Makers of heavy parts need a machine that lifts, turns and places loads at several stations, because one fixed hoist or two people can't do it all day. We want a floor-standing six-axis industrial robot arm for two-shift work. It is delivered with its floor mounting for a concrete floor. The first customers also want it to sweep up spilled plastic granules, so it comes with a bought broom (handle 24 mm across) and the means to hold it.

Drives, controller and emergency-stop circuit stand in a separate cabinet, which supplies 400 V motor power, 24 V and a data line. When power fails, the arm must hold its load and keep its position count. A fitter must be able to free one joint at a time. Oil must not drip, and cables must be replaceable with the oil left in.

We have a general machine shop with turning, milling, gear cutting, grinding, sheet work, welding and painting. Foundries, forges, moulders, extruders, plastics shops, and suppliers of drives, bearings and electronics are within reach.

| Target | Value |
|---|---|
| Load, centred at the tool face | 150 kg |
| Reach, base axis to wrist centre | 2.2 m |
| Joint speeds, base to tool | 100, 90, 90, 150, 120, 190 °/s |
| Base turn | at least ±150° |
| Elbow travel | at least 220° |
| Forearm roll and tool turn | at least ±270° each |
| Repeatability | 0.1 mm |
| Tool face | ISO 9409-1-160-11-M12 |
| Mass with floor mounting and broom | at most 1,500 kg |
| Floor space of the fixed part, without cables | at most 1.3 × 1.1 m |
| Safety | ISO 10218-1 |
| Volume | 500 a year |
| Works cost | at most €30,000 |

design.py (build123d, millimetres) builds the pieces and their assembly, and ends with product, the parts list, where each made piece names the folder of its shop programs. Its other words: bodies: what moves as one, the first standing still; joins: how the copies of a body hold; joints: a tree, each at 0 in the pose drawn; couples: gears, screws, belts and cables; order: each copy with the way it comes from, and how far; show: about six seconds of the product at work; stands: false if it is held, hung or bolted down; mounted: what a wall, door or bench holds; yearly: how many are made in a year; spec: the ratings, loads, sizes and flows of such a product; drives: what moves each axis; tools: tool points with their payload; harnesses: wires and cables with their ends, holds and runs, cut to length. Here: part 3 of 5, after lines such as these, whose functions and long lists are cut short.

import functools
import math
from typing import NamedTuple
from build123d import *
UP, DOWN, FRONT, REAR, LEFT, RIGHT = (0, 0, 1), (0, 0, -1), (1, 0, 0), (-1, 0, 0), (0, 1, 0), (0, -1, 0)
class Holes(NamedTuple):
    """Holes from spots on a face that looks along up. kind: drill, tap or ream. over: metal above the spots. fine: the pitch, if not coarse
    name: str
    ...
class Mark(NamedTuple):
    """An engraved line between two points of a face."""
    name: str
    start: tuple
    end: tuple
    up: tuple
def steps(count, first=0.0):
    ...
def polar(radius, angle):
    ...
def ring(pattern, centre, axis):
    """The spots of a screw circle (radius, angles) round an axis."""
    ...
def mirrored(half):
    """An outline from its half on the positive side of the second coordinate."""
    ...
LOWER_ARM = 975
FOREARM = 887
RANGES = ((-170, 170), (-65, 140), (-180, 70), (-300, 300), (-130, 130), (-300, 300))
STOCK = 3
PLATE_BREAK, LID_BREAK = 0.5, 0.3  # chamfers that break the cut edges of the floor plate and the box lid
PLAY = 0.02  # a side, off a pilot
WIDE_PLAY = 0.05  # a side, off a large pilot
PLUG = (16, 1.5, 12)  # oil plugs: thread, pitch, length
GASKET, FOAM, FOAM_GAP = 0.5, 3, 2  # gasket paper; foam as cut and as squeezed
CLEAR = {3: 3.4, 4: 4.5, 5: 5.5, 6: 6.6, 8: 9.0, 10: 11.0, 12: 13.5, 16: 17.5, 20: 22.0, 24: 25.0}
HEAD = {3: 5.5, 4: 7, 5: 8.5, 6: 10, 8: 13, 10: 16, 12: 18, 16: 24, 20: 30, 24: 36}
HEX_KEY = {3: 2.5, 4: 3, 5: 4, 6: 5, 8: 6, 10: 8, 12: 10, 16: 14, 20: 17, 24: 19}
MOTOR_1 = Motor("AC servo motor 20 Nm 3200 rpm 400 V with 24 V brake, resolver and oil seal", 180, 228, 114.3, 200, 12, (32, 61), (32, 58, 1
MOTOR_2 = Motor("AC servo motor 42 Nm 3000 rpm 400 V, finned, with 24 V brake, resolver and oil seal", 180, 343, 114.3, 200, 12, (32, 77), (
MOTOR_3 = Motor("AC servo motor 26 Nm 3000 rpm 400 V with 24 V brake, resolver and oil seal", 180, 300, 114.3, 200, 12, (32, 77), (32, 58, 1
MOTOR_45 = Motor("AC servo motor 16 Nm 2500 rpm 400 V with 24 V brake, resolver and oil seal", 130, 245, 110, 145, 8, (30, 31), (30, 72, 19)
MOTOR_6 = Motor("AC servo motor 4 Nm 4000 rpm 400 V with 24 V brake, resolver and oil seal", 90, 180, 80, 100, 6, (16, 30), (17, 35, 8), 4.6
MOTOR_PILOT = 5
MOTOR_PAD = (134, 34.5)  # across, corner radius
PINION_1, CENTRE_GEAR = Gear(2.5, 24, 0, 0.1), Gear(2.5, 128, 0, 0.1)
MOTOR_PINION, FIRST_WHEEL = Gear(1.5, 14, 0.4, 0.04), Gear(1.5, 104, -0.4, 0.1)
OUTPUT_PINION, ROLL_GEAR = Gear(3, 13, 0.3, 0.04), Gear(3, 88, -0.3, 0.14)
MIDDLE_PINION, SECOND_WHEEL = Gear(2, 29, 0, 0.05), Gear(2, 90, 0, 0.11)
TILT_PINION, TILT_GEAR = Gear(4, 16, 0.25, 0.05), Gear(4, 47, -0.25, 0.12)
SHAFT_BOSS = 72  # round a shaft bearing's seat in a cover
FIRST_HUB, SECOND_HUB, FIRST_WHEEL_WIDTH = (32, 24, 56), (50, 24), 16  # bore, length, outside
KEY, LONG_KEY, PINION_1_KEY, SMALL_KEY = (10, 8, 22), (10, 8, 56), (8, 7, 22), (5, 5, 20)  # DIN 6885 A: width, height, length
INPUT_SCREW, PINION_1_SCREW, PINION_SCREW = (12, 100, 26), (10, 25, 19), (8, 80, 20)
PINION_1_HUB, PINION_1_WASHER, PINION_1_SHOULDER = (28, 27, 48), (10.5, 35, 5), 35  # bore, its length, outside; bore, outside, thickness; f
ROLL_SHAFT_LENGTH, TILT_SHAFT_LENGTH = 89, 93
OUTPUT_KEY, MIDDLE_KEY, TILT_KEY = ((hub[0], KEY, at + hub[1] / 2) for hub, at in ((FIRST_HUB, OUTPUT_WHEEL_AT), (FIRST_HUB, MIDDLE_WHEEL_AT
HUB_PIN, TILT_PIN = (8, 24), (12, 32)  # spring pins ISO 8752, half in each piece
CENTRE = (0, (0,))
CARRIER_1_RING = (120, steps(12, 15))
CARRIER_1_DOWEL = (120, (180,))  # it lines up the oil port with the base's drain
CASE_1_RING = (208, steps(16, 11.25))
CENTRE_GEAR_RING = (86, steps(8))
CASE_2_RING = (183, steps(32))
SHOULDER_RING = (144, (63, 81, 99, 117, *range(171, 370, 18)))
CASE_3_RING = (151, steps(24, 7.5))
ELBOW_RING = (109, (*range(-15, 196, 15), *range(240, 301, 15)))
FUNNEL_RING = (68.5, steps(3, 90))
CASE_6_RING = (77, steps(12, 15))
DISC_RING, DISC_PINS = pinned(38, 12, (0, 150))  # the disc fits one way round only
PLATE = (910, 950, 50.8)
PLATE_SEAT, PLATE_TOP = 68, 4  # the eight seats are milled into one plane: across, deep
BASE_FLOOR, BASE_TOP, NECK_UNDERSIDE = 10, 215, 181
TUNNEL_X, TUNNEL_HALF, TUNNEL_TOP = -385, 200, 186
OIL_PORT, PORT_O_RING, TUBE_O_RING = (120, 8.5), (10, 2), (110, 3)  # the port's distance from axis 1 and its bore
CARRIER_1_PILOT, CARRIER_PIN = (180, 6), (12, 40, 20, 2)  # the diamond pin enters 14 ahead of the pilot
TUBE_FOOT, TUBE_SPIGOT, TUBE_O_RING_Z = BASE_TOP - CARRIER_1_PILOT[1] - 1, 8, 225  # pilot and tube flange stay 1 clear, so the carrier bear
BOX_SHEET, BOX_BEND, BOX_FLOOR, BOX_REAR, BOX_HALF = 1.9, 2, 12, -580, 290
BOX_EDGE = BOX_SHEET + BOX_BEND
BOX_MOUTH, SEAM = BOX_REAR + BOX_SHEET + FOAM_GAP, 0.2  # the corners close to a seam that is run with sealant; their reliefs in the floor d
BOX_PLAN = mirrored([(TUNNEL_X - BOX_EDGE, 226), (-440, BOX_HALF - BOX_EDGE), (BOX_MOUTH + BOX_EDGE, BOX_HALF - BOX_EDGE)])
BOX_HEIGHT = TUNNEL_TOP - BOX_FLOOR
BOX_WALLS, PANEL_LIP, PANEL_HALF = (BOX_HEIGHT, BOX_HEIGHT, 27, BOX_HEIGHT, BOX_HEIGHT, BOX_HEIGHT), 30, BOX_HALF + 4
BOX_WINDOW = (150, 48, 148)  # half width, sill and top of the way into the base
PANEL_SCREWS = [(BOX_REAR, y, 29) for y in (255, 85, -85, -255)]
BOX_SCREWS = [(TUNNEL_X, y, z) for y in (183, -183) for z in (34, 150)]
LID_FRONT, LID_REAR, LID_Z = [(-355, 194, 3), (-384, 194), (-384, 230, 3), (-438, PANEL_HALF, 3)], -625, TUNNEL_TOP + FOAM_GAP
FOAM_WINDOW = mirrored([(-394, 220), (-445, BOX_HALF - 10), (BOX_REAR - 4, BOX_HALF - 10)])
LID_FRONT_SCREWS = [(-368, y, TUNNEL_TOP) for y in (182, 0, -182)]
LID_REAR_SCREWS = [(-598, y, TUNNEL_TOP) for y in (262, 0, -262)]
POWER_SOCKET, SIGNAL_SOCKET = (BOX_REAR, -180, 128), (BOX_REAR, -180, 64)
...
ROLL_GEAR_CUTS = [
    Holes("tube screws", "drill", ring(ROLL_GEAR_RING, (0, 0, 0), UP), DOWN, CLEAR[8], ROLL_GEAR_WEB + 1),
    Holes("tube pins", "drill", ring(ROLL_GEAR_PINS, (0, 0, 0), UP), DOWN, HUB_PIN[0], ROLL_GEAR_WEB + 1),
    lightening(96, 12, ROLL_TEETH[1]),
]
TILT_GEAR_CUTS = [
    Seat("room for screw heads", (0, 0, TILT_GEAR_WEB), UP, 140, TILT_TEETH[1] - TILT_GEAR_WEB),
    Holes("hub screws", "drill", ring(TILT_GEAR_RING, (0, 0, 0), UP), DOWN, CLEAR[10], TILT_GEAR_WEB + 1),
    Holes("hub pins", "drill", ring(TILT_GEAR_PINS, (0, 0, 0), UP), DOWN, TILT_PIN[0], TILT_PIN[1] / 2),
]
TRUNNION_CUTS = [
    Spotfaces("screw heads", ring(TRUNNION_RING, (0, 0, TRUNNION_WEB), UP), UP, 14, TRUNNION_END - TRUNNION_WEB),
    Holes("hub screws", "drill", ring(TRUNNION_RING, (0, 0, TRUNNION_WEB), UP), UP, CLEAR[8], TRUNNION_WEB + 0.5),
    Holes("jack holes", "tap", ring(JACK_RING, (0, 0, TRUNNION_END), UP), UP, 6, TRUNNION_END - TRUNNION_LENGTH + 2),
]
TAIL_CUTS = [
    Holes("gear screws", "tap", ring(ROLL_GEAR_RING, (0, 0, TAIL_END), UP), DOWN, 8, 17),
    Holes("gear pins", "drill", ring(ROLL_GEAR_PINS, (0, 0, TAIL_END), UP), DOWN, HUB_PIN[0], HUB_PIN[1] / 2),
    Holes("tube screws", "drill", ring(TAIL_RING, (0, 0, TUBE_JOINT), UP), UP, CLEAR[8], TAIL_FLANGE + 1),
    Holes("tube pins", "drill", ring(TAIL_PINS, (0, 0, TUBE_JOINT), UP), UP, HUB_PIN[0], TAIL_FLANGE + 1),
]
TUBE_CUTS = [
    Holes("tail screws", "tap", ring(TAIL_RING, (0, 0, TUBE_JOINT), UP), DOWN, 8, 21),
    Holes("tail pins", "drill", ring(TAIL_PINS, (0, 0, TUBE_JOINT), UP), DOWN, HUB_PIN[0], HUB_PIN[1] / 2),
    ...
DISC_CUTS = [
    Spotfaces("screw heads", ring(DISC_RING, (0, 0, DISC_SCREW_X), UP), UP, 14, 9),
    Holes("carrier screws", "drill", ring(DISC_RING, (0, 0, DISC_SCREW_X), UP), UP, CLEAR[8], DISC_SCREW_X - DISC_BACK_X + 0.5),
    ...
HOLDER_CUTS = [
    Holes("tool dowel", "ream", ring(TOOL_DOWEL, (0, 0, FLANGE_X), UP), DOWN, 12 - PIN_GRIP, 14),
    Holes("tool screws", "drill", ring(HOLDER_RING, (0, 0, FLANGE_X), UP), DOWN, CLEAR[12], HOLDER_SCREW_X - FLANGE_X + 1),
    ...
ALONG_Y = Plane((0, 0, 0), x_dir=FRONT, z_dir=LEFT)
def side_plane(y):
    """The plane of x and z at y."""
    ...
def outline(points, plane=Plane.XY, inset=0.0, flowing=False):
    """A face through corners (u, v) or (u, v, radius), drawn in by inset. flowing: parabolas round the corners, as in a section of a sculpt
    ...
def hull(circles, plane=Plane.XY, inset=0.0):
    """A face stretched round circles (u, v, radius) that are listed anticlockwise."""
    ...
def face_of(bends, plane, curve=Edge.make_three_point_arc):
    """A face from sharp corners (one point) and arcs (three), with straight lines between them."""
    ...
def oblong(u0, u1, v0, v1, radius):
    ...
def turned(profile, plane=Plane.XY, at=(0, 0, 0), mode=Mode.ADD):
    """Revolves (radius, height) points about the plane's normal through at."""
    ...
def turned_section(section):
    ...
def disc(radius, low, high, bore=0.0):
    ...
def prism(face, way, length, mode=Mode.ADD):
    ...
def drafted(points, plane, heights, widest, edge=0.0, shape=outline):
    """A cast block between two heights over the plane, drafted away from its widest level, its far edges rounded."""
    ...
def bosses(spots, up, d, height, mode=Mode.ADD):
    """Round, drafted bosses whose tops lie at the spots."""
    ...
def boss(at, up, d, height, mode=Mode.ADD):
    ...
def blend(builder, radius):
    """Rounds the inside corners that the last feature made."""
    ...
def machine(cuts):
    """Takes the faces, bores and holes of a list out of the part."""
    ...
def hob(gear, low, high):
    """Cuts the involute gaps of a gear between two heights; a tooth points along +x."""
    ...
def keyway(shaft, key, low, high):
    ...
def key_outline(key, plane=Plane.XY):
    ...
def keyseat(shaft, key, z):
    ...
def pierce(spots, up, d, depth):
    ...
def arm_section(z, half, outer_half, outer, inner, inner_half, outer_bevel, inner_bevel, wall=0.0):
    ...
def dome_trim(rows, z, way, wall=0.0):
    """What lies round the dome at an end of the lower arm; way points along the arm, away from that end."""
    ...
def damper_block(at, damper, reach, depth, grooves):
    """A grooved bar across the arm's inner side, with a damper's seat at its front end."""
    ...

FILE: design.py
@functools.cache
def arm_skin():
    with BuildPart() as skin:
        loft([arm_section(*row) for row in ARM])
        add(dome_trim(SHOULDER_DOME, 0, 1), mode=Mode.SUBTRACT)
        add(dome_trim(ELBOW_DOME, LOWER_ARM, -1), mode=Mode.SUBTRACT)
        for z, radius, face, seat in ((0, SHOULDER_FLANGE, SHOULDER_FACE, SHOULDER_SEAT), (LOWER_ARM, ELBOW_FLANGE, ELBOW_FACE, ELBOW_SEAT)):
            turned([(0, seat - 9), (radius, seat - 0.5, 4), (radius, face + STOCK), (0, face + STOCK)], ALONG_Y, (0, 0, z))
        bosses(ARM_BOSSES, RIGHT, 28, 20)
        blend(skin, 5)
        prism([outline(oblong(x - 32, x + 32, z - 17, z + 17, 6), side_plane(y)) for x, y, z in ARM_CLAMPS], LEFT, 14)
        blend(skin, 3)
        add(damper_block(ELBOW_BLOCK, DAMPER, ELBOW_BLOCK[0], 42, ELBOW_GROOVES))
        blend(skin, 3)
        add(damper_block(SHOULDER_BLOCK, SHOULDER_DAMPER, 120, 80, SHOULDER_GROOVES).split(HEEL).split(TOE, Keep.BOTTOM))
        blend(skin, 3)
        add(drafted(oblong(ARM_REST[1] - 24, ARM_REST[1] + 24, ARM_REST[2] - 30, ARM_REST[2] + 30, 6), Plane.YZ, (114, ARM_REST[0]), 114, 2))
        blend(skin, 5)
    return skin.part


@functools.cache
def arm_room():
    with BuildPart() as room:
        loft([arm_section(*row, ARM_WALL) for row in ARM])
        add(dome_trim(SHOULDER_DOME, 0, 1, ARM_WALL + 2), mode=Mode.SUBTRACT)
        add(dome_trim(ELBOW_DOME, LOWER_ARM, -1, ARM_WALL + 2), mode=Mode.SUBTRACT)
        for z, radius, seat, pilot in ((0, SHOULDER_FLANGE, SHOULDER_SEAT, SHOULDER_PILOT), (LOWER_ARM, ELBOW_FLANGE, ELBOW_SEAT, ELBOW_PILOT)):
            turned(disc(radius - 4, seat - 3, -90), ALONG_Y, (0, 0, z), Mode.SUBTRACT)
            turned(disc(pilot / 2 - 4, seat - 20, seat + 60), ALONG_Y, (0, 0, z))
        for z, wide, high, inside in ARM_WINDOWS:
            with BuildSketch(side_plane(inside)), Locations((0, z)):
                Ellipse(wide, high)
            extrude(amount=100)
        z, wide, high = INNER_WINDOW
        prism(outline(oblong(-wide / 2, wide / 2, z - high / 2, z + high / 2, 24), side_plane(-190)), LEFT, 100)
        prism(outline(oblong(-28, 28, -196, -152, 10), Plane.XY.offset(-70)), DOWN, 58)
        turned(disc(12, -350, -270), ALONG_Y, (0, 0, LOWER_ARM + 48))
    return room.part


def make_lower_arm():
    with BuildPart() as arm:
        add(arm_skin())
        add(arm_room(), mode=Mode.SUBTRACT)
        machine(ARM_CUTS)
    return arm.part


def case_plane(x):
    return Plane(on_roll(x), x_dir=LEFT, z_dir=FRONT)


def motor_pad(at, up, height):
    half = MOTOR_PAD[0] / 2
    prism(outline(oblong(-half, half, -half, half, MOTOR_PAD[1]), Plane(Vector(at) + Vector(up) * STOCK, x_dir=UP, z_dir=up)), up, -height)


@functools.cache
def housing_skin():
    reach = ELBOW_BLOCK[0] + DAMPER[1]
    low, high = RANGES[2][1] - 90 + OVERRUN, RANGES[2][0] + 270 - OVERRUN
    lug = [beside_arm(low, 120, reach), beside_arm(low, 226, reach), *LUG_CREST, beside_arm(high, 216, -reach), beside_arm(high, 120, -reach)]
    sections = hull(GEAR_CASE, case_plane(CASE_FACE - STOCK)), hull(GEAR_CASE, case_plane(-196)), hull([(0, 0, 134), *GEAR_CASE[1:]], case_plane(CASE_FRONT), 4)
    case = Solid.make_loft([section.outer_wire() for section in sections], ruled=True)
    with BuildPart() as skin:
        turned(BARREL, case_plane(0))
        add(drafted(oblong(-168, 36, 270, RIB_TOP, 8), Plane.XZ, (-RIB_HALF, RIB_HALF), 0, 3))
        blend(skin, 8)
        turned(ELBOW_DISC, ALONG_Y)
        add(case.fillet(6, case.faces().sort_by(Axis.X)[-1].edges()))
        prism(outline(oblong(-84, 84, -84, 84, 8), side_plane(MOTOR_3_FACE + STOCK)), RIGHT, 12)
        blend(skin, 3)
        add(Solid.extrude(outline(lug, side_plane(-70)), (0, LUG_FACE + 70, 0)).cut(Solid.extrude(outline(LUG_RAKE, Plane.XY.offset(-20)), (0, 0, 240))))
        blend(skin, 3)
        prism(outline(oblong(TOP_CLAMP[0] - 32, TOP_CLAMP[0] + 32, -18, 18, 6), Plane.XY.offset(TOP_CLAMP[2])), DOWN, 12)
        blend(skin, 3)
        prism(outline(oblong(REAR_CLAMP[0] - 17, REAR_CLAMP[0] + 17, REAR_CLAMP[1] - 28, REAR_CLAMP[1] + 28, 6), Plane.XY.offset(REAR_CLAMP[2])), UP, 52)
        blend(skin, 5)
        motor_pad(MOTOR_4_AT, FRONT, 18)
        blend(skin, 3)
        prism(outline(oblong(-19, 19, SYNC_LUG[2], SYNC_LUG[2] + 14, 3), side_plane(SYNC_LUG[1] - 8)), LEFT, 20)
        add(drafted(oblong(*CASE_LUG, 5), Plane.XZ, (-234, -170), -170, 3))
        boss(RIM_BOSS, REAR, 32, 12)
        blend(skin, 3)
    return skin.part


@functools.cache
def housing_room():
    with BuildPart() as room:
        prism(hull(GEAR_CASE, case_plane(CASE_FLOOR), CASE_WALL), REAR, 90)
        fillet(room.faces().sort_by(Axis.X)[-1].edges(), 3)
        turned(BARREL_ROOM, case_plane(0))
        add(drafted(oblong(-140, 18, 260, RIB_TOP - 15, 10), Plane.XZ, (-28, 28), 0, 6))
        prism(hull([(-5, 13, 78), (6, -12, 78), (11, 9, 78)], case_plane(-100)), FRONT, 200)
        turned(disc(51, -46, 24), Plane(MOTOR_4_AT, z_dir=FRONT))
    return room.part


@functools.cache
def housing_bowl():
    with BuildPart() as bowl:
        turned(ELBOW_BOWL, ALONG_Y)
    return bowl.part


def make_elbow_housing():
    with BuildPart() as housing:
        add(housing_skin())
        add(housing_room(), mode=Mode.SUBTRACT)
        add(housing_bowl(), mode=Mode.SUBTRACT)
        machine(HOUSING_CUTS)
    return housing.part


@functools.cache
def roll_cover_skin():
    with BuildPart() as skin:
        loft([hull(GEAR_CASE, case_plane(x), inset) for x, inset in ((CASE_SPLIT + STOCK, 0), (CASE_SPLIT - 16, 1), (COVER_BACK - STOCK, 12.5))], ruled=True)
        fillet(skin.faces().sort_by(Axis.X)[0].edges(), 12)
    return skin.part


@functools.cache
def roll_cover_room():
    with BuildPart() as room:
        add(drafted([(y, z, r - CASE_WALL - 4) for y, z, r in GEAR_CASE], case_plane(0), (COVER_BACK + 11, CASE_SPLIT + 5), CASE_SPLIT + 5, 5, hull))
        boss(on_roll(-249), FRONT, 166, 18, Mode.SUBTRACT)
        boss((-247, *COUNTERSHAFT), FRONT, SHAFT_BOSS, 20, Mode.SUBTRACT)
        for spot in on_case(COVER_HOLES, COVER_BACK + 18):
            boss(spot, FRONT, 32, 9, Mode.SUBTRACT)
        for y, z in COVER_PLUGS:
            add(drafted(oblong(70, 150, -16, 16, 3), Plane(on_roll(COVER_BACK), x_dir=(0, y, z), z_dir=FRONT), (8, 17), 8, 2), mode=Mode.SUBTRACT)
        turned(disc(57, COVER_BACK - 10, CASE_SPLIT), case_plane(0))
    return room.part


def make_roll_gear_cover():
    with BuildPart() as cover:
        add(roll_cover_skin())
        add(roll_cover_room(), mode=Mode.SUBTRACT)
        machine(ROLL_COVER_CUTS)
    return cover.part


def zero_rib(plane, length):
    """A cast rib along the plane's normal, its crest toward the plane's y, that marks the zero of axis 5."""
    prism(outline([(-6, -4), (6, -4), (0, 4.5, 1)], plane), plane.z_dir, length)


@functools.cache
def fork_skin():
    heel, _, high = at_tilt_stop(1, TILT_WEDGE[0], 0, WEDGE_FACE)
    wedge = mirrored([(FOREARM - WEDGE_FACE / math.sin(math.radians(RANGES[4][1] + OVERRUN)), 0, 3), (heel, high, 3), (716, high)])
    with BuildPart() as skin:
        prism(outline(FORK_WAIST, side_plane(-112)), LEFT, 224)
        turned(FORK_NECK, Plane.YZ)
        blend(skin, 4)
        for side, split in ((-1, GEAR_FACE), (1, CABLE_SPLIT)):
            cheek = Solid.extrude(hull(CHEEK, side_plane(side * FORK_GAP)), (0, split + side * (STOCK - FORK_GAP), 0))
            add(cheek.fillet(9, cheek.faces().sort_by_distance((650, 0, 0))[0].edges()))
        for side in (1, -1):
            turned(SEAL_COLLAR, Plane((FOREARM, 0, 0), x_dir=FRONT, z_dir=(0, side, 0)))
            prism(outline(wedge, side_plane(side * TILT_WEDGE[1])), (0, side, 0), 34)
        zero_rib(Plane((FOREARM, FORK_GAP, 70), x_dir=FRONT, z_dir=DOWN), -38)
    return skin.part


@functools.cache
def fork_room():
    x = MOTOR_5_AT[0]
    with BuildPart() as pad:
        motor_pad(MOTOR_5_AT, LEFT, 20)
    with BuildPart() as room:
        prism(hull(CHEEK, side_plane(CABLE_FLOOR), 17), LEFT, 60)
        turned(disc(84, 100, 128), ALONG_Y, (FOREARM, 0, 0), Mode.SUBTRACT)
        prism(outline(mirrored([(724, 12, 10), (x + 72, 72, 12), (x - 71, 72, 40), (MOTOR_ROOM[0], 60, 18)]), side_plane(MOTOR_ROOM[1])), LEFT, 230)
        prism(outline(oblong(MOTOR_ROOM[0], 476, -60, 60, 20), side_plane(FORK_WEB)), RIGHT, 90)
        add(pad.part, mode=Mode.SUBTRACT)
        prism(hull(CHEEK, side_plane(GEAR_FLOOR), GEAR_WALL), RIGHT, 80)
        turned(disc(51, -140, -80), ALONG_Y, (x, 0, 0))
        turned(disc(56, -140, 140), ALONG_Y, (FOREARM, 0, 0))
        turned(disc(30, 290, 400), Plane.YZ)
        prism(outline(oblong(MOTOR_ROOM[0] - 6, FORK_CLAMP[0] + 18, FORK_CLAMP[1] - 18, FORK_CLAMP[1], 3), Plane.XY.offset(-70)), UP, 140, Mode.SUBTRACT)
    return room.part


def make_wrist_fork():
    with BuildPart() as fork:
        add(fork_skin())
        add(fork_room(), mode=Mode.SUBTRACT)
        machine(FORK_CUTS)
    return fork.part


def wrist_cover(levels, joint, side):
    """A long domed cover with its ridges, solid."""
    shell = Solid.make_loft([hull(CHEEK, side_plane(joint + side * h), inset).outer_wire() for h, inset in levels], ruled=True)
    top = joint + side * levels[-1][0]
    with BuildPart() as skin:
        add(shell.fillet(14, [e for e in shell.edges() if abs((e @ 0).Y - (e @ 1).Y) < 1e-4 and side * ((e @ 0).Y - joint) > 0]))
        for x0, x1 in COVER_RIDGES:
            loft([outline(oblong(x0, x1, -32, 32, 14), side_plane(top + side * h), inset) for h, inset in ((-9, 0), (RIDGE_HEIGHT + STOCK, 12))], ruled=True)
    return skin.part


@functools.cache
def tilt_cover_skin():
    return wrist_cover(GEAR_COVER, GEAR_SPLIT, -1)


@functools.cache
def tilt_cover_room():
    floor = -GEAR_SPLIT + GEAR_COVER[-1][0] - COVER_WALL - 2
    with BuildPart() as room:
        loft([hull(CHEEK, Plane.XZ.offset(h), GEAR_WALL + inset) for h, inset in ((-GEAR_SPLIT - 5, 0), (floor - 10, 1), (floor, 16))], ruled=True)
        bosses(shifted(WRIST_PLUGS, LEFT, 17), LEFT, 32, 12, Mode.SUBTRACT)
        for x in (OUTPUT_SHAFT_X, MIDDLE_SHAFT_X):
            boss((x, SHAFT_END_Y - TILT_SHAFT_LENGTH + 13, 0), LEFT, SHAFT_BOSS, 15, Mode.SUBTRACT)
    return room.part


def make_tilt_gear_cover():
    with BuildPart() as cover:
        add(tilt_cover_skin())
        add(tilt_cover_room(), mode=Mode.SUBTRACT)
        machine(TILT_COVER_CUTS)
    return cover.part


@functools.cache
def cable_cover_skin():
    return wrist_cover(CABLE_COVER, CABLE_SPLIT, 1)


@functools.cache
def cable_cover_room():
    floor = CABLE_COVER[-1][0] - COVER_WALL
    x, long, wide = COVER_SLOT
    with BuildPart() as room:
        loft([hull(CHEEK, side_plane(CABLE_SPLIT + h), inset) for h, inset in ((-5, 17), (floor - 8, 18), (floor, 33))], ruled=True)
        prism(hull([(x + s * (long - wide) / 2, 0, wide / 2) for s in (1, -1)], side_plane(CABLE_SPLIT + 10)), LEFT, 35)
    return room.part


def make_wrist_cable_cover():
    with BuildPart() as cover:
        add(cable_cover_skin())
        add(cable_cover_room(), mode=Mode.SUBTRACT)
        machine(CABLE_COVER_CUTS)
    return cover.part


@functools.cache
def tilt_skin():
    with BuildPart() as skin:
        turned(TILT_BODY, Plane.YZ)
        turned(disc(TILT_HUB, -TILT_SIDE - STOCK, TILT_SIDE + STOCK), ALONG_Y)
        add(drafted(oblong(*TILT_EARS[:2], -TILT_EARS[2], TILT_EARS[2], 4), Plane.XY, (-TILT_EARS[3], TILT_EARS[3]), 0, 2))
        zero_rib(Plane((0, TILT_SIDE + STOCK, TILT_HUB), x_dir=FRONT, z_dir=RIGHT), 50)
    return skin.part


@functools.cache
def tilt_room():
    with BuildPart() as room:
        prism(outline(oblong(-49, 53, -54, 54, 30), Plane.YZ.offset(-110)), FRONT, 180)
        turned([(0, 58), (65.5, 58, 4), (65.5, 145), (0, 145)], Plane.YZ)
        turned(disc(29, 40, 130), ALONG_Y)
    return room.part


def make_tilt_housing():
    with BuildPart() as housing:
        add(tilt_skin())
        add(tilt_room(), mode=Mode.SUBTRACT)
        machine(TILT_CUTS)
    return housing.part


@functools.cache
def cap_skin():
    with BuildPart() as skin:
        turned([(0, -STOCK), (80, -STOCK), (79.5, CAP_FLANGE, 1), (66, CAP_FLANGE, 2), (64.5, CAP_LENGTH, 14), (0, CAP_LENGTH)])
    return skin.part


@functools.cache
def cap_room():
    with BuildPart() as room:
        turned([(0, -10), (61, -10), (59.5, CAP_LENGTH - 5, 9), (0, CAP_LENGTH - 5)])
    return room.part


def make_motor_cap():
    with BuildPart() as cap:
        add(cap_skin())
        add(cap_room(), mode=Mode.SUBTRACT)
        machine(CAP_CUTS)
    return cap.part


# ================================================================ gears and turned pieces


def turned_piece(section, cuts=()):
    with BuildPart() as piece:
        turned_section(section)
        machine(cuts)
    return piece.part


def keyed_wheel(section, gear, teeth, hub, key, cuts=()):
    with BuildPart() as wheel:
        turned_section(section)
        machine(cuts)
        hob(gear, *teeth)
        keyway(hub[0], key, 0, hub[1])
    return wheel.part


def make_turn_pinion():
    return keyed_wheel(PINION_1_SECTION, PINION_1, PINION_1_TEETH, PINION_1_HUB, PINION_1_KEY)


@functools.cache
def make_first_wheel():
    return keyed_wheel(FIRST_WHEEL_SECTION, FIRST_WHEEL, (0, FIRST_WHEEL_WIDTH), FIRST_HUB, KEY, FIRST_WHEEL_CUTS)


def make_second_wheel():
    return keyed_wheel(SECOND_WHEEL_SECTION, SECOND_WHEEL, (0, SECOND_HUB[1]), SECOND_HUB, KEY, SECOND_WHEEL_CUTS)


def make_centre_gear():
    with BuildPart() as gear:
        turned(disc(CENTRE_GEAR.tip, 0, CENTRE_GEAR_WIDTH, CENTRE_GEAR_BORE / 2))
        machine(CENTRE_GEAR_CUTS)
        hob(CENTRE_GEAR, 0, CENTRE_GEAR_WIDTH)
    return gear.part


@functools.cache
def make_motor_pinion():
    with BuildPart() as pinion:
        turned_section(MOTOR_PINION_SECTION)
        hob(MOTOR_PINION, *MOTOR_PINION_TEETH)
    return pinion.part


def pinion_shaft(section, gear, teeth, key):
    with BuildPart() as shaft:
        turned_section(section)
        hob(gear, *teeth)
        keyseat(*key)
    return shaft.part


def make_output_pinion_shaft():
    return pinion_shaft(OUTPUT_SHAFT_SECTION, OUTPUT_PINION, OUTPUT_TEETH, OUTPUT_KEY)


def make_middle_pinion_shaft():
    return pinion_shaft(MIDDLE_SHAFT_SECTION, MIDDLE_PINION, MIDDLE_TEETH, MIDDLE_KEY)


def make_tilt_pinion_shaft():
    return pinion_shaft(TILT_SHAFT_SECTION, TILT_PINION, TILT_PINION_TEETH, TILT_KEY)


def make_roll_gear():
    with BuildPart() as gear:
        turned_section(ROLL_GEAR_SECTION)
        machine(ROLL_GEAR_CUTS)
        hob(ROLL_GEAR, *ROLL_TEETH)
    return gear.part


def make_tilt_gear():
    with BuildPart() as gear:
        turned_section(TILT_GEAR_SECTION)
        machine(TILT_GEAR_CUTS)
        hob(TILT_GEAR, *TILT_TEETH)
    return gear.part


def make_guide_sleeve():
    return turned_piece(GUIDE_SLEEVE)


def make_cable_tube():
    return turned_piece(CABLE_TUBE)


def make_stop_pin():
    return turned_piece(STOP_PIN_SECTION, STOP_PIN_CUTS)


def make_trunnion():
    return turned_piece(TRUNNION_SECTION, TRUNNION_CUTS)


def make_lead_bush():
    return turned_piece(LEAD_BUSH_SECTION)


def make_preload_spacer():
    return turned_piece(SPACER_SECTION)


def make_tube_tail():
    return turned_piece(TAIL_SECTION, TAIL_CUTS)


def make_forearm_tube():
    return turned_piece(TUBE_SECTION, TUBE_CUTS)


FUNNEL_CUTS = [Holes("screws", "drill", ring(FUNNEL_RING, (0, 0, FUNNEL_FLANGE), UP), UP, CLEAR[4], FUNNEL_FLANGE + 1)]


def make_cable_funnel():
    return turned_piece(FUNNEL_SECTION, FUNNEL_CUTS)


def make_turning_disc():
    return turned_piece(DISC_SECTION, DISC_CUTS)


def make_broom_holder():
    return turned_piece(HOLDER_SECTION, HOLDER_CUTS)


# ================================================================ plate, sheet and boards


def make_floor_plate():
    with BuildPart() as plate:
        with Locations((0, 0, PLATE_TOP)):
            Box(*PLATE, align=(Align.CENTER, Align.CENTER, Align.MAX))
        chamfer(plate.edges().group_by(Axis.Z)[-1], PLATE_BREAK)
        machine(PLATE_CUTS)
    return plate.part


def folded_wall(height, foot):
    """The section of a wall that is bent up at u = 0 from a foot of that length."""
    return [(-foot, 0), (BOX_EDGE, 0, BOX_EDGE), (BOX_EDGE, height), (BOX_BEND, height), (BOX_BEND, BOX_SHEET, BOX_BEND), (-foot, BOX_SHEET)]

def box_holes():
    """Spots on the outside, the way out, diameter."""
    return [(BOX_SCREWS + HARNESS_SCREWS, FRONT, CLEAR[8]), ([EARTH_SCREW], FRONT, CLEAR[6]), (shifted(PANEL_SCREWS, FRONT, BOX_MOUTH - BOX_REAR), REAR, 8.7)]


def box_walls():
    """Each wall's corner, direction and length on the floor, and its outline above the bend, where it reaches on into the corners."""
    plan = [Vector(p) for p in BOX_PLAN]
    sides = [b - a for a, b in zip(plan, plan[1:] + plan[:1])]
    ears = [BOX_BEND * math.tan(math.radians(sides[k - 1].get_angle(side)) / 2) - SEAM / 2 for k, side in enumerate(sides)]
    walls = []
    for k, (corner, side, height) in enumerate(zip(plan, sides, BOX_WALLS)):
        before, after = (BOX_EDGE if BOX_WALLS[beside % len(plan)] < height else ears[at % len(plan)] for beside, at in ((k - 1, k), (k + 1, k + 1)))
        start, end, relief = BOX_SHEET, side.length - BOX_SHEET, BOX_EDGE + 1
        walls.append((corner, side.normalized(), side.length, [(start, BOX_EDGE), (start, relief), (-before, relief), (-before, height),
                                                               (side.length + after, height), (side.length + after, relief), (end, relief), (end, BOX_EDGE)]))
    return walls


def make_connection_box():
    with BuildPart() as box:
        prism(outline(BOX_PLAN, Plane.XY.offset(BOX_FLOOR)), UP, BOX_SHEET)
        for corner, along, length, wall in box_walls():
            foot, out = corner + (0, 0, BOX_FLOOR), along.cross(Vector(UP))
            prism(outline(folded_wall(BOX_EDGE + 1, 1), Plane(foot + along * BOX_SHEET, x_dir=out, z_dir=-along)), along, length - 2 * BOX_SHEET)
            prism(outline(wall, Plane(foot + out * BOX_BEND, x_dir=along, z_dir=out)), out, BOX_SHEET)
        for spots, way, d in box_holes():
            pierce(spots, way, d, BOX_SHEET)
        prism(outline(oblong(-BOX_WINDOW[0], *BOX_WINDOW, 12), Plane.YZ.offset(TUNNEL_X)), REAR, BOX_SHEET, Mode.SUBTRACT)
    return box.part


def panel_holes():
    return [(PANEL_SCREWS, CLEAR[6]), (POWER_SCREWS + BUTTON_GUARD_SCREWS, 5.4), ([SIGNAL_SOCKET], SIGNAL_HOLE + 0.3), (shifted(BOARD_STANDOFFS, REAR, STANDOFF), 4.2),
            (shifted(on_board(BRAKE_BOARD_AT, BUTTONS), REAR, STANDOFF), BUTTON_HOLE), ([PLATE_STUD], EARTH_STUD[0])]


def make_connector_plate():
    with BuildPart() as plate:
        plane = Plane((BOX_REAR - BOX_BEND, -PANEL_HALF, TUNNEL_TOP), x_dir=FRONT, z_dir=LEFT)
        prism(outline(folded_wall(BOX_HEIGHT, PANEL_LIP - BOX_BEND), plane), LEFT, 2 * PANEL_HALF)
        for spots, d in panel_holes():
            pierce(spots, REAR, d, BOX_SHEET)
        pierce(LID_REAR_SCREWS, UP, 8.7, BOX_SHEET)
        with Locations(POWER_SOCKET):
            Box(10, *POWER_WINDOW, mode=Mode.SUBTRACT)
    return plate.part


def flat_piece(face, thick, holes=(), window=None):
    """A piece cut from sheet, on z = 0. holes: (spots, diameter)."""
    with BuildPart() as piece:
        prism(face, UP, thick)
        if window:
            prism(window, UP, thick, Mode.SUBTRACT)
        for spots, d in holes:
            pierce([(*p[:2], thick) for p in spots], UP, d, thick)
    return piece.part


def lid_blank():
    return flat_piece(outline(mirrored([*LID_FRONT, (LID_REAR, PANEL_HALF, 3)])), BOX_SHEET, [(LID_FRONT_SCREWS + LID_REAR_SCREWS, CLEAR[6]), ([LID_STUD], EARTH_STUD[0])])


def make_box_lid():
    with BuildPart() as lid:
        add(lid_blank())
        chamfer([edge for face in lid.faces().filter_by(Plane.XY) for edge in face.outer_wire().edges()], LID_BREAK)
    return lid.part


def make_lid_gasket():
    return flat_piece(outline(mirrored([*LID_FRONT, (BOX_REAR - PANEL_LIP, PANEL_HALF, 3)])), FOAM, [(LID_FRONT_SCREWS + LID_REAR_SCREWS, GASKET_STOP[1])], outline(FOAM_WINDOW))


def make_plate_gasket():
    inner, sill, top = FOAM_WINDOW[2][1], BOX_FLOOR + min(BOX_WALLS), TUNNEL_TOP - BOX_BEND
    half = [(PANEL_HALF, BOX_FLOOR), (PANEL_HALF, top), (inner, top), (inner, sill)]
    return flat_piece(outline([*half, *[(-y, z) for y, z in reversed(half)]]), FOAM, [([p[1:] for p in PANEL_SCREWS], GASKET_STOP[1])])


def make_roll_cover_gasket():
    return flat_piece(hull(GEAR_CASE), GASKET, [(COVER_SPOTS, CLEAR[8]), (COVER_DOWELS, CLEAR[6])], hull(GEAR_CASE, inset=CASE_WALL))


def make_tilt_cover_gasket():
    return flat_piece(hull(CHEEK), GASKET, [(GEAR_COVER_SPOTS + CHEEK_DOWELS, CLEAR[6])], hull(CHEEK, inset=GEAR_WALL))


def make_button_guard():
    long, wide, thick = BUTTON_GUARD
    with BuildPart() as guard:
        prism(outline(oblong(-long / 2, long / 2, -wide / 2, wide / 2, 4)), UP, thick)
        pierce([(u, 0, thick) for u, _ in BUTTONS], UP, BUTTON_WELL, thick)
        machine(BUTTON_GUARD_CUTS)
    return guard.part


def bent_bracket(plate, cuts):
    sheet, edge, (left, right) = plate.sheet, plate.edge, plate.ends
    with BuildPart() as bracket:
        prism(outline([(left, -edge), *plate.foot, (right, -edge)]), UP, sheet)
        prism(outline([(-edge, 0), (0, 0, edge), (0, edge), (-sheet, edge), (-sheet, sheet, plate.bend), (-edge, sheet)], Plane.YZ.offset(left)), FRONT, right - left)
        prism(outline(plate.blade, Plane((0, 0, edge), x_dir=FRONT, z_dir=RIGHT)), RIGHT, sheet)
        pierce(bracket_spots(plate, Plane.XY, sheet), UP, CLEAR[plate.screw], sheet)
        machine(cuts)
    return bracket.part


def make_rest_bracket():
    return bent_bracket(REST, REST_CUTS)


def make_harness_bracket():
    return bent_bracket(HARNESS_BRACKET, HARNESS_BRACKET_CUTS)


def make_earth_bracket():
    return bent_bracket(EARTH_BRACKET, EARTH_BRACKET_CUTS)


def make_lead_bracket():
    return bent_bracket(LEAD_BRACKET, LEAD_BRACKET_CUTS)


def make_frame_bracket():
    return bent_bracket(FRAME_BRACKET, FRAME_BRACKET_CUTS)


def make_coil_bracket():
    return bent_bracket(COIL_BRACKET, [])


def sector(inner, outer, angles=GUARD_ANGLES):
    turns = (angles[0], sum(angles) / 2, angles[1])
    return face_of([[Vector(polar(outer, a)) for a in turns], [Vector(polar(inner, a)) for a in reversed(turns)]], Plane.XY)


def make_cable_guard():
    with BuildPart() as guard:
        prism(sector(GUARD_RADIUS, GUARD_RADIUS + GUARD_SHEET), UP, GUARD_Z[1] - GUARD_Z[0])
        slots = [Pos(0, 0, GUARD_SLOT[1]) * sector(GUARD_RADIUS - 1, GUARD_RADIUS + GUARD_SHEET + 1, (angle, angle + GUARD_SLOT[0])) for angle in GUARD_SLOTS]
        prism(slots, UP, GUARD_SLOT[2] - GUARD_SLOT[1], Mode.SUBTRACT)
    return guard.part


def make_guard_shelf():
    with BuildPart() as shelf:
        prism(sector(156, GUARD_RADIUS), UP, GUARD_SHELF)
        with Locations(ring(GUARD_SCREWS, (0, 0, 0), UP)):
            Hole(CLEAR[8] / 2)
    return shelf.part


def make_sync_plate():
    long, wide, thick = SYNC_PLATE
    return flat_piece(outline(oblong(-long / 2, long / 2, -wide / 2, wide / 2, 2)), thick, [([(u, 0) for u in SYNC_HOLES], CLEAR[4])], outline([(0, 3), (2.5, 9), (-2.5, 9)]))


def bare_board(size):
    with BuildPart() as board:
        with BuildSketch():
            Rectangle(*size)
            with Locations(corners(size)):
                Circle(1.6, mode=Mode.SUBTRACT)
        extrude(amount=BOARD_THICK)
    return board.part


def make_measurement_board():
    return bare_board(MEASURE_BOARD)


def make_brake_board():
    return bare_board(BRAKE_BOARD)


# ================================================================ bought parts


def hex_socket(across, top, depth):
    with BuildSketch(Plane.XY.offset(top)) as hexagon:
        RegularPolygon(across / 2, 6, major_radius=False)
    extrude(hexagon.sketch, amount=-depth, mode=Mode.SUBTRACT)


@functools.cache
def make_cap_screw(d, length):
    with BuildPart() as screw:
        turned([(0, -length), (d / 2 - 0.6, -length), (d / 2, 0.6 - length), (d / 2, 0), (HEAD[d] / 2, 0), (HEAD[d] / 2, 0.9 * d), (HEAD[d] / 2 - 0.09 * d, d), (0, d)])
        hex_socket(HEX_KEY[d], d, 0.55 * d)
    return screw.part


@functools.cache
def make_set_screw(d, length):
    with BuildPart() as screw:
        turned([(0, -length), (d / 2 - 0.6, -length), (d / 2, 0.6 - length), (d / 2, 0), (0, 0)])
        hex_socket(d / 2, 0, 0.6 * d)
    return screw.part


PLUG_SHANK = [(0, -PLUG[2]), (PLUG[0] / 2 - 1, -PLUG[2]), (PLUG[0] / 2, 1 - PLUG[2]), (PLUG[0] / 2, 0), (11, 0)]


@functools.cache
def make_oil_plug():
    with BuildPart() as plug:
        turned([*PLUG_SHANK, (11, 5, 1), (0, 5)])
        hex_socket(8, 5, 7.5)
    return plug.part


@functools.cache
def make_drain_coupling():
    with BuildPart() as coupling:
        turned([*PLUG_SHANK, (11, 9), (14, 9), (14, 28, 3), (0, 28)])
        with BuildSketch():
            RegularPolygon(12, 6, major_radius=False)
        extrude(amount=7)
    return coupling.part


@functools.cache
def make_washer(bore, outside, thick):
    with BuildPart() as washer:
        turned(disc(outside / 2, 0, thick, bore / 2))
    return washer.part


@functools.cache
def make_dowel(d, length):
    with BuildPart() as dowel:
        turned_section(stepped([(d / 2, 0, length)], edge=d / 10))
    return dowel.part


@functools.cache
def make_diamond_pin(d, length, shank, land):
    """Its head is relieved toward +x and -x, and bears on two lands."""
    head = (d - PLAY) / 2
    with BuildPart() as pin:
        turned_section(stepped([(d / 2, 0, shank), (head, shank, length)], edge=d / 10))
        corner, flank = Vector(land / 2, math.sqrt(head**2 - land**2 / 4)), Vector(polar(1, 120))
        relief = mirrored([(p.X, p.Y) for p in (Vector(corner.X - corner.Y * flank.X / flank.Y, 0), corner + flank * land / 2, Vector(d, d))])
        for side in (1, -1):
            prism(outline([(side * x, y) for x, y in relief], Plane.XY.offset(shank)), UP, length - shank, Mode.SUBTRACT)
    return pin.part


@functools.cache
def make_spring_pin(d, length):
    """As it sits in its hole, the slit nearly shut."""
    with BuildPart() as pin:
        turned_section(stepped([(d / 2, 0, length)], edge=d / 10))
        pierce([(0, 0, length)], UP, 0.6 * d, length)
        prism(outline(mirrored([(d, 0.3), (0, 0.3)])), UP, length, Mode.SUBTRACT)
    return pin.part


@functools.cache
def make_key(key):
    with BuildPart() as feather:
        prism(key_outline(key), UP, key[1])
    return feather.part


@functools.cache
def make_clinch_nut(d):
    shank, body, high = {4: (5.4, 7.9, 2), 6: (8.7, 11, 4)}[d]
    with BuildPart() as nut:
        turned([(d / 2, -0.9), (shank / 2, -0.9), (shank / 2, 0), (body / 2, 0), (body / 2, high), (d / 2, high)])
    return nut.part


@functools.cache
def make_o_ring(bore, cord):
    with BuildPart() as o_ring:
        Torus((bore + cord) / 2, cord / 2)
    return o_ring.part


def face_groove(o_ring, z, way, at=(0, 0, 0)):
    """The groove of an O-ring in the face at z, going that way; the ring is squeezed by a fifth."""
    bore, cord = o_ring
    turned(disc(bore / 2 + 1.25 * cord, z, z + way * 0.8 * cord, bore / 2 - 0.1 * cord), at=at, mode=Mode.SUBTRACT)


@functools.cache
def make_lip_seal(bore, outside, width):
    with BuildPart() as seal:
        r, big = bore / 2, outside / 2
        turned([(r + 2, 0), (big, 0), (big, width), (big - 2, width), (big - 2, 2), (r + 4, 2), (r + 3, 0.8 * width), (r, 0.8 * width), (r, 0.55 * width)])
    return seal.part


@functools.cache
def make_bearing_ring(size, cup):
    """The cup, or the cone with its rollers, of a taper roller bearing; the cup's back is on z = 0."""
    bore, outside, width = size
    middle, slope = (bore + outside) / 4, (outside - bore) / 16
    with BuildPart() as race:
        r, gap = (outside / 2, 0) if cup else (bore / 2, -0.03)
        turned([(r, 0, 0.6), (middle + gap, 0), (middle + 2 * slope + gap, width), (r, width, 0.6)])
    return race.part


def race_wall(size):
    return (size[1] - size[0]) / 7


@functools.cache
def make_ball_ring(size, outer):
    """The outer ring, or the inner ring with its balls, of a ball bearing on z = 0."""
    bore, outside, width = size
    middle, ball = (bore + outside) / 4, (outside - bore) / 6.5
    with BuildPart() as race:
        if outer:
            turned(disc(outside / 2, 0, width, outside / 2 - race_wall(size)))
            with Locations((0, 0, width / 2)):
                Torus(middle, ball + 0.1, mode=Mode.SUBTRACT)
        else:
            turned(disc(bore / 2 + race_wall(size), 0, width, bore / 2))
            with Locations((0, 0, width / 2)), PolarLocations(middle, min(round(2 * middle / ball), 30), 20):
                Sphere(ball, rotation=(0, 90, 0))
    return race.part


@functools.cache
def make_damper(size):
    long, thick, holes = size
    with BuildPart() as damper:
        add(drafted(oblong(-long / 2, long / 2, -DAMPER_WIDTH / 2, DAMPER_WIDTH / 2, 6), Plane.XY, (0, thick), 0, 3))
        for x in holes:
            turned([(0, 0), (4.5, 0), (4.5, DAMPER_SEAT), (7.5, DAMPER_SEAT), (7.5, thick), (0, thick)], at=(x, 0, 0), mode=Mode.SUBTRACT)
    return damper.part


def make_buffer():
    across, high, stud = BUFFER
    with BuildPart() as buffer:
        turned([(0, -stud), (4.4, -stud), (5, 0.6 - stud), (5, 0), (across / 2, 0), (across / 2, 3), (0.3 * across, 0.65 * high, 60), (6, high, 6), (0, high)])
    return buffer.part


@functools.cache
def make_tilt_buffer():
    across, high, stud = TILT_BUFFER
    with BuildPart() as buffer:
        turned([(0, -stud), (3.4, -stud), (4, 0.6 - stud), (4, 0), (across / 2, 0), (across / 2 - 1, high, 3), (0, high)])
    return buffer.part


@functools.cache
def make_clamp(bundle):
    """A split block clamp on z = 0; the bundle runs along y."""
    long, high, spacing, _ = CLAMPS[bundle]
    with BuildPart() as clamp:
        prism(outline(oblong(-long / 2, long / 2, -CLAMP_WIDTH / 2, CLAMP_WIDTH / 2, 5)), UP, high)
        turned(disc(bundle / 2, -CLAMP_WIDTH, CLAMP_WIDTH), ALONG_Y, (0, 0, high / 2), Mode.SUBTRACT)
        pierce([(s * spacing / 2, 0, high) for s in (1, -1)], UP, CLEAR[6], high)
    return clamp.part


@functools.cache
def make_tie_mount():
    with BuildPart() as mount:
        prism(outline(oblong(-9, 9, -16, 16, 3)), UP, 12)
        turned([(0, 0), (CLEAR[6] / 2, 0), (CLEAR[6] / 2, 3), (5.5, 3), (5.5, 12), (0, 12)], mode=Mode.SUBTRACT)
        with Locations((0, 10.5, 7), (0, -10.5, 7)):
            Box(20, 6, 2.5, mode=Mode.SUBTRACT)
    return mount.part


def motor_o_ring(motor):
    return {114.3: (130, 3), 110: (116, 2.5), 80: (82, 1.5)}[motor.pilot]


def motor_zones(motor):
    """Along z: stator, brake, rear shield and resolver."""
    return [(-b * motor.length, -a * motor.length) for a, b in (motor.stack, (0.64, 0.77), (0.77, 0.85), (0.85, 0.94))]


def motor_bearings(motor):
    """Where the two bearings of the rotor stand along z."""
    return -motor.shield, motor_zones(motor)[2][1] - motor.bearing[2]


def quartered(corners_of_one):
    return [(*tuple(Vector(x, y).rotate(Axis.Z, a))[:2], r) for a in steps(4) for x, y, r in corners_of_one]


def make_motor(motor, sockets, fins=False):
    """The case: flange, body with reliefs for its screws, and the connection cap."""
    half, corner, head = motor.size / 2, motor.circle / 2 / math.sqrt(2), HEAD[motor.screw] / 2
    cap, bore = -0.82 * motor.length, 0.42 * motor.size
    section = quartered([(half - 2, 0.56 * half, 3), (corner - 0.5 * head, corner - 1.35 * head, 3), (corner - 1.35 * head, corner - 0.5 * head, 3), (0.56 * half, half - 2, 3)])
    wide = half + (6 if fins else -2)
    narrow = 2 * corner - 1.45 * head - wide
    facet, flute, shield = (wide + narrow) / math.sqrt(2), motor.size / 18, motor_zones(motor)[2]
    nose = max(MOTOR_PILOT, motor.seal_floor + motor.seal[2])
    with BuildPart() as case:
        prism(outline(oblong(-half, half, -half, half, 0.11 * motor.size)), DOWN, motor.flange)
        prism(outline(section), DOWN, -cap)
        turned(disc(bore + 3, cap - 2, cap))
        add(drafted(quartered([(wide, narrow, 8), (narrow, wide, 8)]), Plane.XY, (-motor.length, cap - 1.5), cap - 1.5, 4))
        turned([(0, 0), (motor.pilot / 2 - PLAY, 0), (motor.pilot / 2 - PLAY, MOTOR_PILOT - 1), (motor.pilot / 2 - 1, MOTOR_PILOT), (0, MOTOR_PILOT)])
        turned(disc(motor.bearing[1] / 2, 0, nose))
        for mouth, out, d in sockets:
            turned(disc(d / 2, -20, 0), Plane(mouth, z_dir=out))
        with BuildSketch(Plane.XY.offset(cap - 10)), PolarLocations(facet, 4, 45):  # the cap's screws stand in flutes at its corners
            SlotCenterToCenter(flute, flute)
        extrude(amount=-motor.length, mode=Mode.SUBTRACT)
        with BuildSketch(Plane.XY.offset(cap - 10)), PolarLocations(facet - flute / 2, 4, 45):
            Circle(0.4 * flute)
            RegularPolygon(0.2 * flute, 6, mode=Mode.SUBTRACT)
        extrude(amount=-flute / 2)
        if fins:
            comb = [p for k in range(10) for p in ((half, 11 * k - 52), (half + 20, 11 * k - 51), (half + 20, 11 * k - 48), (half, 11 * k - 47))]
            fin_block = Solid.extrude(outline([(half - 6, -52), *comb, (half - 6, 52)], Plane.XY.offset(-48)), (0, 0, cap + 50))
            add([Rot(0, 0, a) * fin_block for a in steps(4)])
        journal = motor.shaft[0] / 2 + 0.03
        turned([(0, MOTOR_PILOT), (journal, MOTOR_PILOT), (journal, -motor.shield), (motor.stator_radius, -motor.shield), (motor.stator_radius, shield[1]), (journal, shield[1]),
                (journal, shield[0]), (bore, shield[0]), (bore, 6 - motor.length), (0, 6 - motor.length)], mode=Mode.SUBTRACT)
        for z in motor_bearings(motor):
            turned(disc(motor.bearing[1] / 2, z, z + motor.bearing[2]), mode=Mode.SUBTRACT)
            turned(disc(sum(motor.bearing[:2]) / 4, z - 4, z + motor.bearing[2] + 0.5), mode=Mode.SUBTRACT)
        turned(disc(motor.seal[1] / 2, motor.seal_floor, nose), mode=Mode.SUBTRACT)
        pierce(ring(motor.ring, (0, 0, 0), UP), UP, CLEAR[motor.screw], motor.flange)
        face_groove(motor_o_ring(motor), 0, -1)
    return case.part


@functools.cache
def make_stator(motor):
    with BuildPart() as stator:
        turned(disc(motor.stator_radius, *motor_zones(motor)[0], motor.rotor_radius + motor.air_gap))
    return stator.part


@functools.cache
def make_brake(motor):
    with BuildPart() as brake:
        turned(disc(0.36 * motor.size, *motor_zones(motor)[1], motor.shaft[0] / 2 + 5.3))
    return brake.part


@functools.cache
def make_resolver(motor):
    with BuildPart() as resolver:
        turned(disc(motor.shaft[0] / 2 + 18, *motor_zones(motor)[3], motor.shaft[0] / 2 + 0.5))
    return resolver.part


def motor_key(motor):
    """The key of a motor's shaft, and where its middle lies."""
    key = {MOTOR_1: PINION_1_KEY, MOTOR_6: SMALL_KEY}.get(motor, LONG_KEY)
    return PINION_1_HUB[0] if motor is MOTOR_1 else motor.shaft[0], key, motor.shaft[1] - key[2] / 2 - 2


@functools.cache
def make_rotor(motor, name=None):
    (d, length), (magnets, brake, _, resolver) = motor.shaft, motor_zones(motor)
    end = [(d / 2, -motor.shield, PINION_1_SHOULDER), (PINION_1_HUB[0] / 2 - PLAY / 2, PINION_1_SHOULDER, length)] if motor is MOTOR_1 else [(d / 2, -motor.shield, length)]
    with BuildPart() as rotor:
        turned_section(stepped([(d / 2, resolver[0], brake[0]), (d / 2 + 5, brake[0], magnets[0]), (motor.rotor_radius, *magnets), (d / 2 + 5, magnets[1], -motor.shield), *end]))
        turned(disc(motor.bearing[0] / 2, resolver[1] + 0.5, motor.bearing[2] - motor.shield))
        if motor is MOTOR_45:
            turned(disc(PINION_SHANK / 2, 0, length), mode=Mode.SUBTRACT)
        else:
            keyseat(*motor_key(motor))
        tap_holes(name)
    return rotor.part


# Cycloidal reducers along z, the case's mounting face on z = 0. Main bearings: size, where the two stand, lip seal, where it stands
MAIN_BEARINGS = {1: ((260, 320, 28), (-58, 0), (290, 320, 8), -68), 2: ((240, 300, 28), (-28, 48), (270, 300, 10), 78),
                 3: ((190, 240, 24), (-24, 34), (216, 240, 10), 60), 6: ((95, 120, 13), (-9, 36), (105, 120, 7), 51)}


def case_bore(axis, top, bottom):
    """Down the bore of a case, with the ring gear between the bearings."""
    size, (low, high) = MAIN_BEARINGS[axis][:2]
    r, gear = size[1] / 2, size[1] / 2 - race_wall(size)
    return [(r, top), (r, high), (gear, high), (gear, low + size[2]), (r, low + size[2]), (r, bottom)]


def carrier_rim(axis, bottom, top):
    """Up the outside of a carrier, with the cycloid discs between the bearings."""
    size, (low, high), seal, _ = MAIN_BEARINGS[axis]
    r, collar, discs, width = size[0] / 2, seal[0] / 2, size[1] / 2 - race_wall(size) - 0.2, size[2]
    return [(collar, bottom), (collar, low), (r, low), (r, low + width), (collar, low + width), (discs, low + width + 1),
            (discs, high - 1), (collar, high), (r, high), (r, high + width), (collar, high + width), (collar, top)]


def draw_bore(floor):
    """Down an input gear, from the head of its draw screw to the floor that the motor's shaft bears on."""
    d, length, deep = INPUT_SCREW
    seat = floor + length - deep
    return [(HEAD[d] / 2 + 1, seat), (CLEAR[d] / 2, seat), (CLEAR[d] / 2, floor), (MOTOR_2.shaft[0] / 2, floor)]


# The input gears of reducers 2 and 3 come loose, and go in on their motors.
REDUCERS = {
    1: ([(196, -68), (196, -CASE_1[2]), (206, -CASE_1[2]), (206, 0), (CASE_1[0] / 2 - WIDE_PLAY, 0), (CASE_1[0] / 2 - WIDE_PLAY, CASE_1[1], 2), *case_bore(1, CASE_1[1], -68)],
        [(62.05, -81), (CARRIER_1_PILOT[0] / 2 - WIDE_PLAY, -81, 1), (CARRIER_1_PILOT[0] / 2 - WIDE_PLAY, -75), *carrier_rim(1, -75, 35), (80.05, 35), (80.05, 20.05), (90.05, 20.05), (90.05, 0),
         (TUBE_LAND + 1, 0), (TUBE_LAND + 1, -56), (TUBE_LAND + 0.1, -59), (TUBE_LAND + 0.1, -72), (TUBE_LAND + 2.5, -76), (62.05, -76)],
        [(56, 0.05), (90, 0.05), (90, 20), (80, 20), (80, 38), (100, 38), (100, 55), (CENTRE_GEAR_BORE / 2 - PLAY, 55), (CENTRE_GEAR_BORE / 2 - PLAY, 63, 1), (56, 63)]),
    2: ([(CASE_2[0] / 2 - WIDE_PLAY, -CASE_2[1], 2), (CASE_2[0] / 2 - WIDE_PLAY, 0), (198, 0), (198, CASE_2[2], 2), (168, CASE_2[2]), (168, 88, 2), *case_bore(2, 88, -CASE_2[1])],
        [(30, -36), *carrier_rim(2, -36, 90), (163, 90), (163, 124), (SHOULDER_PILOT / 2 - WIDE_PLAY, 124), (SHOULDER_PILOT / 2 - WIDE_PLAY, 132, 1), (0, 132),
         (0, 101), (26.5, 101), (26.5, 11), (30, 11)],
        [(16, -70), (29, -70), (29, 10), (16, 10), (16, 85), (26, 85), (26, 100, 1), (10, 100), *draw_bore(CASE_2_FACE - MOTOR_2_FACE + MOTOR_2.shaft[1])]),
    3: ([(CASE_3[0] / 2 - WIDE_PLAY, -CASE_3[1], 2), (CASE_3[0] / 2 - WIDE_PLAY, 0), (164, 0), (164, CASE_3[2], 2), (136, CASE_3[2]), (136, 70, 2), *case_bore(3, 70, -CASE_3[1])],
        [(30, -30), *carrier_rim(3, -30, 72), (127, 72), (127, 102), (ELBOW_PILOT / 2 - WIDE_PLAY, 102), (ELBOW_PILOT / 2 - WIDE_PLAY, 110, 1), (0, 110),
         (0, 86), (23.5, 86), (23.5, 15), (30, 15)],
        [(16, -64), (29, -64), (29, 14), (14, 14), (14, 71), (23, 71), (23, 85, 1), (10, 85), *draw_bore(CASE_3_FACE - MOTOR_3_FACE + MOTOR_3.shaft[1])]),
    6: ([(40, -16), (40, -35), (61, -35), (61, -CASE_6[1]), (CASE_6[0] / 2 - PLAY, -CASE_6[1], 1), (CASE_6[0] / 2 - PLAY, 0), (85, 0), (85, CASE_6[2], 1), (69, CASE_6[2]), (69, 58, 2), *case_bore(6, 58, -16)],
        [(15.05, -14), *carrier_rim(6, -14, 65), (20 - PLAY, 65), (20 - PLAY, 71, 1), (0, 71), (0, 45.05), (13.05, 45.05), (13.05, 36.95), (7.05, 36.95), (7.05, 4.05), (15.05, 4.05)],
        [(8, -28), (15, -28), (15, 4), (7, 4), (7, 37), (13, 37), (13, 45), (0, 45), (0, -4), (8, -4)]),
}
CASE_HOLES = {1: (CASE_1_RING, 12, 0, CASE_1[2]), 2: (CASE_2_RING, 12, CASE_2[2], CASE_2[2]), 3: (CASE_3_RING, 10, CASE_3[2], CASE_3[2]), 6: (CASE_6_RING, 6, CASE_6[2], CASE_6[2])}
CASE_O_RINGS = {1: (378, 4), 2: (336, 4), 3: (272, 3)}
CASE_6_PORTS = [Plane((*polar(82, a), CASE_6[2] / 2), x_dir=UP, z_dir=(*polar(1, a), 0)) for a in (60, 240)]  # M10 x 1, to fill and to drain
# Tapped holes of the bought units: circle, z of the mouth, thread, depth along z
TAPPED = {"Turn reducer carrier": (CARRIER_1_RING, -75, 16, 32), "Turn reducer input": (CENTRE_GEAR_RING, 55, 8, -17), "Shoulder reducer carrier": (SHOULDER_RING, 124, 16, -30),
          "Elbow reducer carrier": (ELBOW_RING, 102, 12, -24), "Disc reducer case": (MOTOR_6.ring, -35, 6, 14), "Disc reducer carrier": (DISC_RING, 65, 8, -20),
          "Power socket": (HOOD_RING, HOOD_SEAT, 4, -12), "Wrist rotor": (CENTRE, 0, PINION_SCREW[0], -PINION_SCREW[2] - 4),
          "Turn rotor": (CENTRE, MOTOR_1.shaft[1], PINION_1_SCREW[0], -PINION_1_SCREW[2] - 4),
          **dict.fromkeys(("Shoulder rotor", "Elbow rotor"), (CENTRE, MOTOR_2.shaft[1], INPUT_SCREW[0], -INPUT_SCREW[2] - 4))}
REDUCER_NAMES = {1: "Turn reducer", 2: "Shoulder reducer", 3: "Elbow reducer", 6: "Disc reducer"}


def tap_holes(name):
    if name in TAPPED:
        pattern, z, d, depth = TAPPED[name]
        pierce(ring(pattern, (0, 0, z), UP), DOWN if depth > 0 else UP, d, abs(depth))


def make_reducer_case(axis):
    pattern, screw, top, thick = CASE_HOLES[axis]
    with BuildPart() as case:
        turned(REDUCERS[axis][0])
        if axis == 1:
            with Locations(ring(pattern, (0, 0, -thick / 2), UP)):
                Cylinder(15, thick)
        pierce(ring(pattern, (0, 0, top), UP), UP, CLEAR[screw], thick)
        tap_holes(REDUCER_NAMES[axis] + " case")
        if axis in CASE_O_RINGS:
            face_groove(CASE_O_RINGS[axis], 0, 1 if top else -1)
        if axis == 6:
            machine([Mark("zero of axis 6", (0, 69, 40), (0, 69, 55), LEFT)])
            for port in CASE_6_PORTS:
                turned([(0, -28), (4, -28), (4, -8), (5, -8), (5, 0), (7.5, 0), (7.5, 4), (0, 4)], port, mode=Mode.SUBTRACT)
    return case.part


@functools.cache
def make_reducer_plug():
    with BuildPart() as plug:
        turned([(0, -7), (5, -7), (5, 0), (7, 0), (7, 3, 0.5), (0, 3)])
        hex_socket(5, 3, 5)
    return plug.part


def make_reducer_carrier(axis):
    with BuildPart() as carrier:
        turned(REDUCERS[axis][1])
        tap_holes(REDUCER_NAMES[axis] + " carrier")
        if axis == 1:
            pierce([(OIL_PORT[0], 0, CASE_1[1])], UP, OIL_PORT[1], CASE_1[1] + FRAME_FACE - BASE_TOP)
            pierce(ring(CARRIER_1_DOWEL, (0, 0, BASE_TOP - FRAME_FACE), UP), DOWN, CARRIER_PIN[0] + 2 * WIDE_PLAY, CARRIER_PIN[1] - CARRIER_PIN[2] + 2)
            face_groove(PORT_O_RING, BASE_TOP - FRAME_FACE, 1, (OIL_PORT[0], 0, 0))
            turned(disc(TUBE_LAND + 0.8 * TUBE_O_RING[1], -1.7, 1.7), at=(0, 0, TUBE_O_RING_Z - FRAME_FACE), mode=Mode.SUBTRACT)
        if axis == 6:
            pierce(ring(DISC_PINS, (0, 0, DISC_BACK_X - TILT_FACE), UP), UP, HUB_PIN[0], HUB_PIN[1] / 2 + 1)
    return carrier.part

def make_reducer_input(axis, motor=None):
    section = REDUCERS[axis][2]
    with BuildPart() as gear:
        turned(section)
        tap_holes(REDUCER_NAMES[axis] + " input")
        if motor:
            keyway(*motor_key(motor)[:2], section[0][1], section[-1][1])
    return gear.part


SOCKET_COLLAR, HOOD_EARS = oblong(-45, 45, -20, 20, 4), oblong(-56.5, 56.5, -6, 6, 4)


def make_power_socket():
    """A bulkhead housing on z = 0, with its insert reaching through the panel."""
    with BuildPart() as socket:
        prism(outline(oblong(-56.5, 56.5, -21.5, 21.5, 4)), UP, 4)
        prism(outline(SOCKET_COLLAR), UP, 26)
        prism(outline(oblong(-42, 42, -17, 17, 2)), DOWN, SOCKET_INSERT)
        prism(outline(HOOD_EARS), UP, HOOD_SEAT)
        tap_holes("Power socket")
        pierce([(y - POWER_SOCKET[1], z - POWER_SOCKET[2], 4) for _, y, z in POWER_SCREWS], UP, CLEAR[4], 4)
    return socket.part


def make_power_plug():
    """The hood of the floor cable, over the bulkhead housing."""
    with BuildPart() as hood:
        add(drafted(oblong(-47, 47, -22.5, 22.5, 6), Plane.XY, (HOOD_SEAT, HOOD_END - 14), HOOD_SEAT, 4))
        prism(outline(HOOD_EARS, Plane.XY.offset(HOOD_SEAT)), UP, 6)
        pierce(HOOD_SCREWS, DOWN, CLEAR[4], 6)
        turned([(0, HOOD_END - 15), (17, HOOD_END - 15), (17, HOOD_END, 3), (0, HOOD_END)])
        prism(outline(SOCKET_COLLAR), UP, 26, Mode.SUBTRACT)
    return hood.part


def make_signal_socket():
    with BuildPart() as socket:
        turned([(0, -14), (SIGNAL_HOLE / 2, -14), (SIGNAL_HOLE / 2, 0), (14, 0), (14, 3), (11.5, 3), (11.5, 20), (0, 20)])
    return socket.part


def make_lead_socket(d):
    """It goes through its bracket from behind, and its collar bears on z = 0."""
    with BuildPart() as socket:
        turned([(0, -LEAD_SOCKET[0]), (5, -LEAD_SOCKET[0], 1), (5, -12), (d / 2 + 2, -12, 1), (d / 2 + 2, 0), (d / 2, 0), (d / 2, LEAD_SOCKET[1]), (0, LEAD_SOCKET[1])])
    return socket.part


@functools.cache
def make_nut(d, across, high):
    with BuildPart() as nut:
        with BuildSketch():
            RegularPolygon(across / 2, 6, major_radius=False)
            Circle(d / 2, mode=Mode.SUBTRACT)
        extrude(amount=high)
    return nut.part


@functools.cache
def make_earth_stud():
    with BuildPart() as stud:
        turned(disc(EARTH_STUD[0] / 2, 0, EARTH_STUD[1]))
    return stud.part
